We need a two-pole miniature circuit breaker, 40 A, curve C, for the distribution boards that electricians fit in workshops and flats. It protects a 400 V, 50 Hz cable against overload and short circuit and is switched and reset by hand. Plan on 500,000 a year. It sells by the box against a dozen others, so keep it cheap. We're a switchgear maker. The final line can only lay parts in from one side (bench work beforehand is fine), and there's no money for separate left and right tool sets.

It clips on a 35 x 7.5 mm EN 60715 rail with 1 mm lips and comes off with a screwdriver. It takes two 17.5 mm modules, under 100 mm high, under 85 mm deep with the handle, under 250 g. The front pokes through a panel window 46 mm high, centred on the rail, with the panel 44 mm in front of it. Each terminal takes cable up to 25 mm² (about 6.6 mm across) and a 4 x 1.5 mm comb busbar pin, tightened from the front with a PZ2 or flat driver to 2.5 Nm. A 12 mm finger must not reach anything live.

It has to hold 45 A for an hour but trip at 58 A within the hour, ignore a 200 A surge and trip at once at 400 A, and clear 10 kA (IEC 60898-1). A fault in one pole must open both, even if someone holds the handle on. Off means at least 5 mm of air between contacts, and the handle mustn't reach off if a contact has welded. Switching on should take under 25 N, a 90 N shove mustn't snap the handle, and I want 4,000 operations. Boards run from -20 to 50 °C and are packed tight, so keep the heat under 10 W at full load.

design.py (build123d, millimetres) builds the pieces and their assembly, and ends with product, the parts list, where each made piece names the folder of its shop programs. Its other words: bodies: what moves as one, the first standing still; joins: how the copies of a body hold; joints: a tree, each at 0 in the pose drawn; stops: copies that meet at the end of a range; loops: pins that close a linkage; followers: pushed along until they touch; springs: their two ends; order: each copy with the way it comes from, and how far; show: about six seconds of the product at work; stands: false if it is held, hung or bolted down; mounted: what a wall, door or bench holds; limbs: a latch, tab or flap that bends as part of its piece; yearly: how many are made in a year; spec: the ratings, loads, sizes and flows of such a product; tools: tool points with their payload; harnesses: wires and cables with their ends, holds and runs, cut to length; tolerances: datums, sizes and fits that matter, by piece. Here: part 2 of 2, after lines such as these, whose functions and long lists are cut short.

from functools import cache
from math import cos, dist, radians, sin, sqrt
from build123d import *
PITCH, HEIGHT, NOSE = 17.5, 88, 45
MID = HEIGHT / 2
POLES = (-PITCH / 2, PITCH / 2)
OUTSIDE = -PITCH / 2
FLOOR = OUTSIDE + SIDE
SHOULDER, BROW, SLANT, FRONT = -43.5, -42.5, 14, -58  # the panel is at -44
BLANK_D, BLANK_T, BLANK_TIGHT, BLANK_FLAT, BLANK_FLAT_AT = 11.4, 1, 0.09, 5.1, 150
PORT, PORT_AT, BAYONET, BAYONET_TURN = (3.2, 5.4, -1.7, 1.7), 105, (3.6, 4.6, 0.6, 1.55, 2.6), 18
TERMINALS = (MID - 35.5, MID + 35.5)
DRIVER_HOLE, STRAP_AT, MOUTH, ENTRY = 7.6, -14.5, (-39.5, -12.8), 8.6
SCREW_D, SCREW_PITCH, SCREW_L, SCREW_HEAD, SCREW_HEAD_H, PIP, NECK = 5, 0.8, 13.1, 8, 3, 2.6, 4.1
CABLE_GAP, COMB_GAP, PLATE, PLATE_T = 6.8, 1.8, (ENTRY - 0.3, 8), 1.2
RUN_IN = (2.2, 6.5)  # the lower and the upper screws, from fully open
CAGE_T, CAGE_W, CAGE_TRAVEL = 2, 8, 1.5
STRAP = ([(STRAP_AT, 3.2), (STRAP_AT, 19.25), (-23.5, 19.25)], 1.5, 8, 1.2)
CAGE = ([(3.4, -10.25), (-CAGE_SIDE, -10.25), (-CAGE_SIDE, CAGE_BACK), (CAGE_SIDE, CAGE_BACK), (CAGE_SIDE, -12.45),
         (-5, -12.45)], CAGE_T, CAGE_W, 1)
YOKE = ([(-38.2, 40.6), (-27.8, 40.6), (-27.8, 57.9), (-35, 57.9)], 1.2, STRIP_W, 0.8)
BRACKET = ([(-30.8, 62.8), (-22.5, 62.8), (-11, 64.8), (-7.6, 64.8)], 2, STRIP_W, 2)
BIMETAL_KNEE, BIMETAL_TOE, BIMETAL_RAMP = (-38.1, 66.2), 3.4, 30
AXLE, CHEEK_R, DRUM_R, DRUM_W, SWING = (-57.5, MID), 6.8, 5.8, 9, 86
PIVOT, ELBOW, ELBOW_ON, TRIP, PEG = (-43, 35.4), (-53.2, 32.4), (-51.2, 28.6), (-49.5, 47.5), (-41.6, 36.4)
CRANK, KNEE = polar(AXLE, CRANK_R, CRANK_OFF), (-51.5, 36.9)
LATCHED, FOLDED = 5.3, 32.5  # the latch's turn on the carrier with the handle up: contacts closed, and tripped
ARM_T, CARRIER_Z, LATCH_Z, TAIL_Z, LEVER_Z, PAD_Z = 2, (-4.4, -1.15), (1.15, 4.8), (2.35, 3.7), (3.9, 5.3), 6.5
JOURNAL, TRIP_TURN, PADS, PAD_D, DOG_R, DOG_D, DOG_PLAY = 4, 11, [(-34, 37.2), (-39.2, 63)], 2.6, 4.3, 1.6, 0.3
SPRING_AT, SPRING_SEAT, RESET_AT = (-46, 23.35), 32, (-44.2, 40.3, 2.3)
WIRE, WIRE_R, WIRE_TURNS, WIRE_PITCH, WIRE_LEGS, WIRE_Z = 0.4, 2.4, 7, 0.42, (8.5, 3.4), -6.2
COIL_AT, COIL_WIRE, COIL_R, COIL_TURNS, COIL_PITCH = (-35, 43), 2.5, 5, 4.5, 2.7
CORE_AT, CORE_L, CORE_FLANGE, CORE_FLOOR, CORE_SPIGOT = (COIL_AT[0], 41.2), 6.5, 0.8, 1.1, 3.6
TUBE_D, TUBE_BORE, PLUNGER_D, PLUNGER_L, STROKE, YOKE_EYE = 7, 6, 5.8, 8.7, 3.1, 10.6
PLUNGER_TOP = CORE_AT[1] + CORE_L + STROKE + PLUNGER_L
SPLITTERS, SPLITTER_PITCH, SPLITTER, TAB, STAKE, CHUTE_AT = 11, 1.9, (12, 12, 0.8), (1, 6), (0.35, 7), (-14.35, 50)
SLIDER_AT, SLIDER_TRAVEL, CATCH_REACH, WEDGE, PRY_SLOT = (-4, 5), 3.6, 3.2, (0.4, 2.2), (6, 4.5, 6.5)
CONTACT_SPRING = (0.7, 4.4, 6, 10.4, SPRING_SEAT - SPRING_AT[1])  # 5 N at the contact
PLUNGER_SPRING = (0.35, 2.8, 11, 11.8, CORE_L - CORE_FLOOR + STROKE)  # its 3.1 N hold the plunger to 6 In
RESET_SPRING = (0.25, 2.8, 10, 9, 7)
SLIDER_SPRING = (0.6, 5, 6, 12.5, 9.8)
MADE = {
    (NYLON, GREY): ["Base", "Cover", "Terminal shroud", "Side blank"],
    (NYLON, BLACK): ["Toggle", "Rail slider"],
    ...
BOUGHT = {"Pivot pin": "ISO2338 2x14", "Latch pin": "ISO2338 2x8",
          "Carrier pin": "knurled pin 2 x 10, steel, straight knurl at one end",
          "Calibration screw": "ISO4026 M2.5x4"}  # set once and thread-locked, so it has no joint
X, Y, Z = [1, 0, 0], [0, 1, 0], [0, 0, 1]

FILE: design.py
LEFT, FORE, DOWN = [-1, 0, 0], [0, -1, 0], [0, 0, -1]


def put(copies, way=X, travel=25):
    return {"put": [copies] if isinstance(copies, str) else copies, "from": way, "travel": travel}


def group(name, first, *steps):
    return {"group": name, "steps": [{"put": [first]}, *steps]}


def joint(name, kind, on, at, axis, span, **more):
    return {"name": name, "type": kind, "on": on, "moves": name, "at": at, "axis": axis, "range": span, **more}


def spring(copy, seat, body, sizes):
    return {"copy": copy, "from": ["frame", seat], "to": [body, [*seat[:2], seat[2] + sizes[4]]]}


def stop(name, at, *between):
    return {"joint": name, "at": at, "between": between}


def pushed(name, *between):
    return {"joint": name, "between": between, "pushed": True}


def side_blank(n, way):
    return put(f"Side blank-{n}", way) | {"turn": {"at": [0, *TRIP], "axis": way, "angle": -BAYONET_TURN}}


def braid(name, start, end, length):
    ends = {f"{key}{k}": {"on": on, "by": "weld", "at": [at[0] + way * spread, *at[1:]], "out": out}
            for key, (on, at, out, spread) in (("a", start), ("b", end)) for k, way in enumerate((-1, 1))}
    return {"name": name, "ends": ends, "runs": [[f"a{k}", length, f"b{k}"] for k in (0, 1)],
            "wires": [[name, f"a{k}.1", f"b{k}.1", "2.5 mm2 PTFE flex orange", 20] for k in (0, 1)]}


bodies = {"frame": [], "handle": ["Toggle-1", "Toggle-2", "Tie bar-1"], "slider": ["Rail slider-1"], "coupler": ["Trip coupler-1"]}
# The rivets come headed on the right and are set on the left only
joins = [["Side blank-1", "Base-1", "press"], ["Side blank-2", "Cover-2", "press"],
         *[[f"Rivet-{k}", half, "stake"] for k in range(1, 7) for half in ("Base-1", "Cover-2")]]
joints = [joint("handle", "hinge", "frame", [0, *AXLE], LEFT, [0, SWING]),
          joint("coupler", "hinge", "frame", [0, *TRIP], LEFT, [0, TRIP_TURN]),
          joint("slider", "slide", "frame", [POLES[1], 0, 10], DOWN, [0, SLIDER_TRAVEL])]
stops = [stop("handle", 0, "Contact carrier-1", "Base-1"), stop("handle", SWING, "Toggle-1", "Base-1"),
         stop("slider", 0, "Rail slider-1", "Base-2"), stop("slider", SLIDER_TRAVEL, "Rail slider-1", "Base-2")]
springs = [spring("Slider spring-1", [POLES[1], *SLIDER_AT], "slider", SLIDER_SPRING)]
followers, loops, limbs, harnesses = [], [], [], []
# The left pole's outer face lies underneath on the line, so its blank goes in on the bench
order = [group("base 1", "Base-1", side_blank(1, LEFT))]

for k, (x, z, run) in enumerate([(x, z, run) for x in POLES for z, run in zip(TERMINALS, RUN_IN)], 1):
    cage, screw, plate, strap = (f"{name}-{k}" for name in ("Clamp cage", "Terminal screw", "Pressure plate", "Terminal strap"))
    axis, turn, shut = [x, STRAP_AT, z], 360 / SCREW_PITCH, CABLE_GAP + CAGE_TRAVEL - run
    bodies |= {f"cage {k}": [cage], f"screw {k}": [screw], f"plate {k}": [plate]}
    joints += [joint(f"cage {k}", "slide", "frame", axis, FORE, [0, CAGE_TRAVEL]),
               joint(f"screw {k}", "screw", f"cage {k}", axis, Y, [-run * turn, shut * turn], pitch=SCREW_PITCH),
               joint(f"plate {k}", "slide", f"cage {k}", axis, Y, [-run, shut])]
    # The plate is riveted loosely on the screw; once it bears, the screw draws the cage forward
    followers += [pushed(f"plate {k}", plate, screw), pushed(f"cage {k}", plate, strap)]
    order += [group(f"terminal {k}", cage, put(plate, Z), put(screw, FORE), put(strap, Z if z < MID else DOWN))]

for n, x in enumerate(POLES, 1):
    c = {name: f"{name}-{n}" for names in (*MADE.values(), BOUGHT) for name in names}
    straps, cheeks, liners, shrouds = ([f"{name}-{2 * n - 1}", f"{name}-{2 * n}"] for name in
                                       ("Terminal strap", "Chute cheek", "Arc side plate", "Terminal shroud"))
    plates = [f"Splitter plate-{SPLITTERS * (n - 1) + k + 1}" for k in range(SPLITTERS)]
    link, carrier, latch, arm, trip, plunger = (f"{name} {n}" for name in ("link", "carrier", "latch", "arm", "trip", "plunger"))
    bodies |= {link: [c["Link"]], carrier: [c["Contact carrier"], c["Latch pin"]], latch: [c["Latch"]],
               arm: [c["Contact arm"]], trip: [c["Trip lever"]], plunger: [c["Plunger"], c["Striker"]]}
    # Copper is resistance-welded to copper
    joins += [[c["Coil"], c["Fixed contact"], "weld"], [c["Coil"], c["Bimetal bracket"], "weld"],
              [c["Arc runner"], straps[0], "weld"], [c["Contact tip"], c["Fixed contact"], "solder"],
              [c["Fixed contact"], c["Yoke"], "solder"], [c["Bimetal"], c["Bimetal bracket"], "solder"],
              [c["Contact carrier"], c["Latch pin"], "overmould"], [c["Striker"], c["Plunger"], "press"],
              [c["Bimetal bracket"], c["Bimetal frame"], "solder"], [c["Carrier pin"], c["Base"], "press"],
              ["Tie bar-1", c["Toggle"], "crimp"],
              *[[plate, cheek, "stake"] for plate in plates for cheek in cheeks]]
    joints += [joint(link, "hinge", "handle", [x, *CRANK], X, [0, 133]),
               joint(carrier, "hinge", "frame", [x, *PIVOT], X, [0, 28.5]),
               joint(latch, "hinge", carrier, [x, *ELBOW], LEFT, [0, 42.5]),
               joint(arm, "hinge", carrier, [x, *ELBOW], LEFT, [0, 8]),
               joint(trip, "hinge", "frame", [x, *TRIP], LEFT, [0, TRIP_TURN]),
               joint(plunger, "slide", "frame", [x, COIL_AT[0], PLUNGER_TOP], DOWN, [0, STROKE])]
    loops += [{"between": [link, latch], "at": [x + TAIL_Z[1], *KNEE], "axis": X}]
    # Its own heat curves the bimetal along its whole length
    root = (BRACKET[0][-2][0], BIMETAL_KNEE[1])
    limbs += [{"name": f"bimetal {n}", "of": c["Bimetal"], "box": [[SHOULDER, 60, FLOOR], [root[0], 70, -FLOOR]],
               "at": [x, *root], "axis": X, "range": [0, 5]}]
    # A release turns its trip lever, the freed latch throws it on, and the coupler takes the other pole's lever along.
    # Springs return the lever and fold the latch
    followers += [*[pushed(trip, c["Trip lever"], by) for by in (c["Striker"], f"bimetal {n}", c["Latch"])],
                  pushed("coupler", "Trip coupler-1", c["Trip lever"]),
                  pushed(f"trip {3 - n}", f"Trip lever-{3 - n}", "Trip coupler-1"),
                  pushed(latch, c["Latch"], c["Trip lever"]),
                  {"joint": arm, "between": [c["Contact arm"], c["Contact tip"]], "toward": -1}]
    stops += [stop(plunger, 0, c["Plunger"], c["Base"]), stop(plunger, STROKE, c["Plunger"], c["Core"]),
              stop(carrier, 0, c["Contact carrier"], c["Base"]), stop(arm, 0, c["Contact arm"], c["Carrier pin"]),
              stop(latch, 0, c["Latch"], c["Base"]), stop(trip, 0, c["Trip lever"], c["Cover"])]
    springs += [spring(c["Contact spring"], [x, *SPRING_AT], arm, CONTACT_SPRING),
                spring(c["Reset spring"], [x + RESET_AT[2], *RESET_AT[:2]], trip, RESET_SPRING),
                spring(c["Plunger spring"], [x, CORE_AT[0], CORE_AT[1] + CORE_FLOOR], plunger, PLUNGER_SPRING),
                {"copy": c["Toggle spring"], "from": ["frame", [x + WIRE_Z, AXLE[0] + WIRE_R, MID + WIRE_LEGS[0]]],
                 "to": ["handle", [x + WIRE_Z + WIRE_TURNS * WIRE_PITCH, AXLE[0] + WIRE_R, MID - WIRE_LEGS[1]]]}]
    tail = STRAP[0][-1]
    harnesses += [braid(f"Contact braid {n}", (straps[0], [x, *tail], FORE, 2.3), (c["Contact arm"], [x, -37.5, 30], DOWN, 2.3), 21.5)
                  | {"after": f"@switch {n}"},
                  braid(f"Bimetal braid {n}", (straps[1], [x, -17.5, HEIGHT - tail[1] + 2], FORE, 1.35),
                        (f"bimetal {n}", [x, -37.5, root[1] + 1.7], Y, 1.35), 19) | {"after": f"@terminal {2 * n}"}]
    order += [
        group(f"chute {n}", cheeks[0], put(plates), put(cheeks[1])),
        group(f"contact {n}", c["Fixed contact"], put(c["Contact tip"], DOWN)),
        group(f"thermal {n}", c["Bimetal frame"], put(c["Bimetal bracket"], Z), put(c["Calibration screw"], Z)),
        # The braids are welded into these two groups on the bench
        group(f"releases {n}", c["Coil"], put(c["Yoke"], Y) | {"turn": {"at": [x, *YOKE[0][0]], "axis": Y, "angle": 5.6}},
              put(f"@contact {n}", Y), put(f"@thermal {n}", Z),
              *[put(c[name], Z) for name in ("Core", "Coil tube", "Plunger spring", "Plunger")],
              put(c["Striker"], DOWN), put(c["Bimetal"], Z), put(f"@terminal {2 * n}", Z)),
        group(f"switch {n}", c["Contact carrier"], *[put(c[name]) for name in ("Latch pin", "Contact arm", "Latch")],
              put(c["Contact spring"], DOWN)),
        group(f"outlet {n}", f"@terminal {2 * n - 1}", put(c["Arc runner"], Z), put(f"@switch {n}")),
        # Each spring goes in seated on the piece that it moves, held by the gripper
        group(f"lever {n}", c["Trip lever"], put(c["Reset spring"], LEFT)),
        group(f"toggle {n}", c["Toggle"], put(c["Toggle spring"], LEFT)),
        group(f"pole {n}", "@base 1" if n == 1 else c["Base"], *map(put, [
            [c["Pivot pin"], c["Carrier pin"]], liners[0], f"@outlet {n}", f"@releases {n}", f"@chute {n}", f"@lever {n}",
            f"@toggle {n}", c["Link"], liners[1], shrouds, *["Slider spring-1", "Rail slider-1"][:2 * n - 2], c["Cover"]]))]

order += [{"put": ["@pole 1"]}, put("Trip coupler-1"), put("@pole 2"), put([f"Rivet-{k}" for k in range(1, 7)], X, 45),
          put("Tie bar-1", X, 40), side_blank(2, X)]

product = {
    "name": "DIN rail miniature circuit breaker, two poles, C 40",
    "yearly": 500000,
    "pieces": {name: {"folder": name.lower().replace(" ", "_"), "material": material, "finish": finish}
               for (material, finish), names in MADE.items() for name in names}
    | {name: {"bought": size} for name, size in BOUGHT.items()},
    "stands": False, "mounted": ["Base-1", "Cover-1", "Base-2", "Cover-2"],  # it hangs on the rail
    "bodies": bodies, "joins": joins, "joints": joints, "stops": stops, "loops": loops, "followers": followers,
    "limbs": limbs, "springs": springs, "harnesses": harnesses, "order": order,
    "show": [*[{"move": dict(zip(("handle", "latch 1", "latch 2", "plunger 2"), pose)), "seconds": seconds} for *pose, seconds in (
        (SWING, LATCHED, LATCHED, 0, 1.4), (0, 0, 0, 0, 1), (SWING, LATCHED, LATCHED, 0, 1.4),
        (SWING, LATCHED, LATCHED, STROKE / 2, 0.4), (SWING, LATCHED, FOLDED, STROKE / 2, 0.5), (SWING, FOLDED, FOLDED, STROKE, 0.5),
        (55, 41, 41, 0, 0.3), (20, 23.5, 23.5, 0, 0.3), (0, 0, 0, 0, 0.2))],
        {"move": {"trip 1": 0, "coupler": 0, "trip 2": 0}, "seconds": 0.3}],
    "tolerances": {name: {"features": [{"at": at, "size": [-0.05, 0.05]}]} for name, at in (
        ("Side blank", [(BLANK_D + BLANK_TIGHT) / 2, 0, BLANK_T / 2]),
        ("Base", [TRIP[0] + BLANK_D / 2, TRIP[1], OUTSIDE + BLANK_T / 2]),
        ("Cover", [TRIP[0] + BLANK_D / 2, TRIP[1], -OUTSIDE - BLANK_T / 2]))},
    "spec": {"volts": 400, "amps": 40, "hz": 50, "ka": 10, "bil_kv": 4, "watts_lost": 9, "ip": 20,
             "celsius": [-25, 55], "size": [35, 75, 88], "grams": 220,
             "loads": [{"joint": "screw 1", "newton_metres": 2.8}, {"joint": "handle", "newtons": 100}],
             "mates": [["Base-2", "DIN foot", [POLES[1], 0, MID], FORE],
                       *[[f"Terminal shroud-{k}", "comb terminal"] for k in range(1, 5)]],
             "swap": {"pull": FORE, "grip": "Cover-2", "release": "slider", "live": False, "tools": True}},
}
for name in ("Rivet", "Terminal screw", "Tie bar", "Splitter plate"):
    product["pieces"][name]["set"] = True
product["pieces"]["Carrier pin"] |= {"material": "steel", "finish": "steel"}
M5 = {"d": SCREW_D, "pitch": SCREW_PITCH}
product["pieces"]["Terminal screw"]["threads"] = [M5 | {"male": True, "from": [0, 0, 0], "to": [0, 0, SCREW_L - 1]}]
product["pieces"]["Clamp cage"]["threads"] = [M5 | {"male": False, "from": [0, CAGE[0][-1][1] - CAGE_T / 2, 0],
                                                    "to": [0, CAGE[0][0][1] + CAGE_T / 2, 0]}]
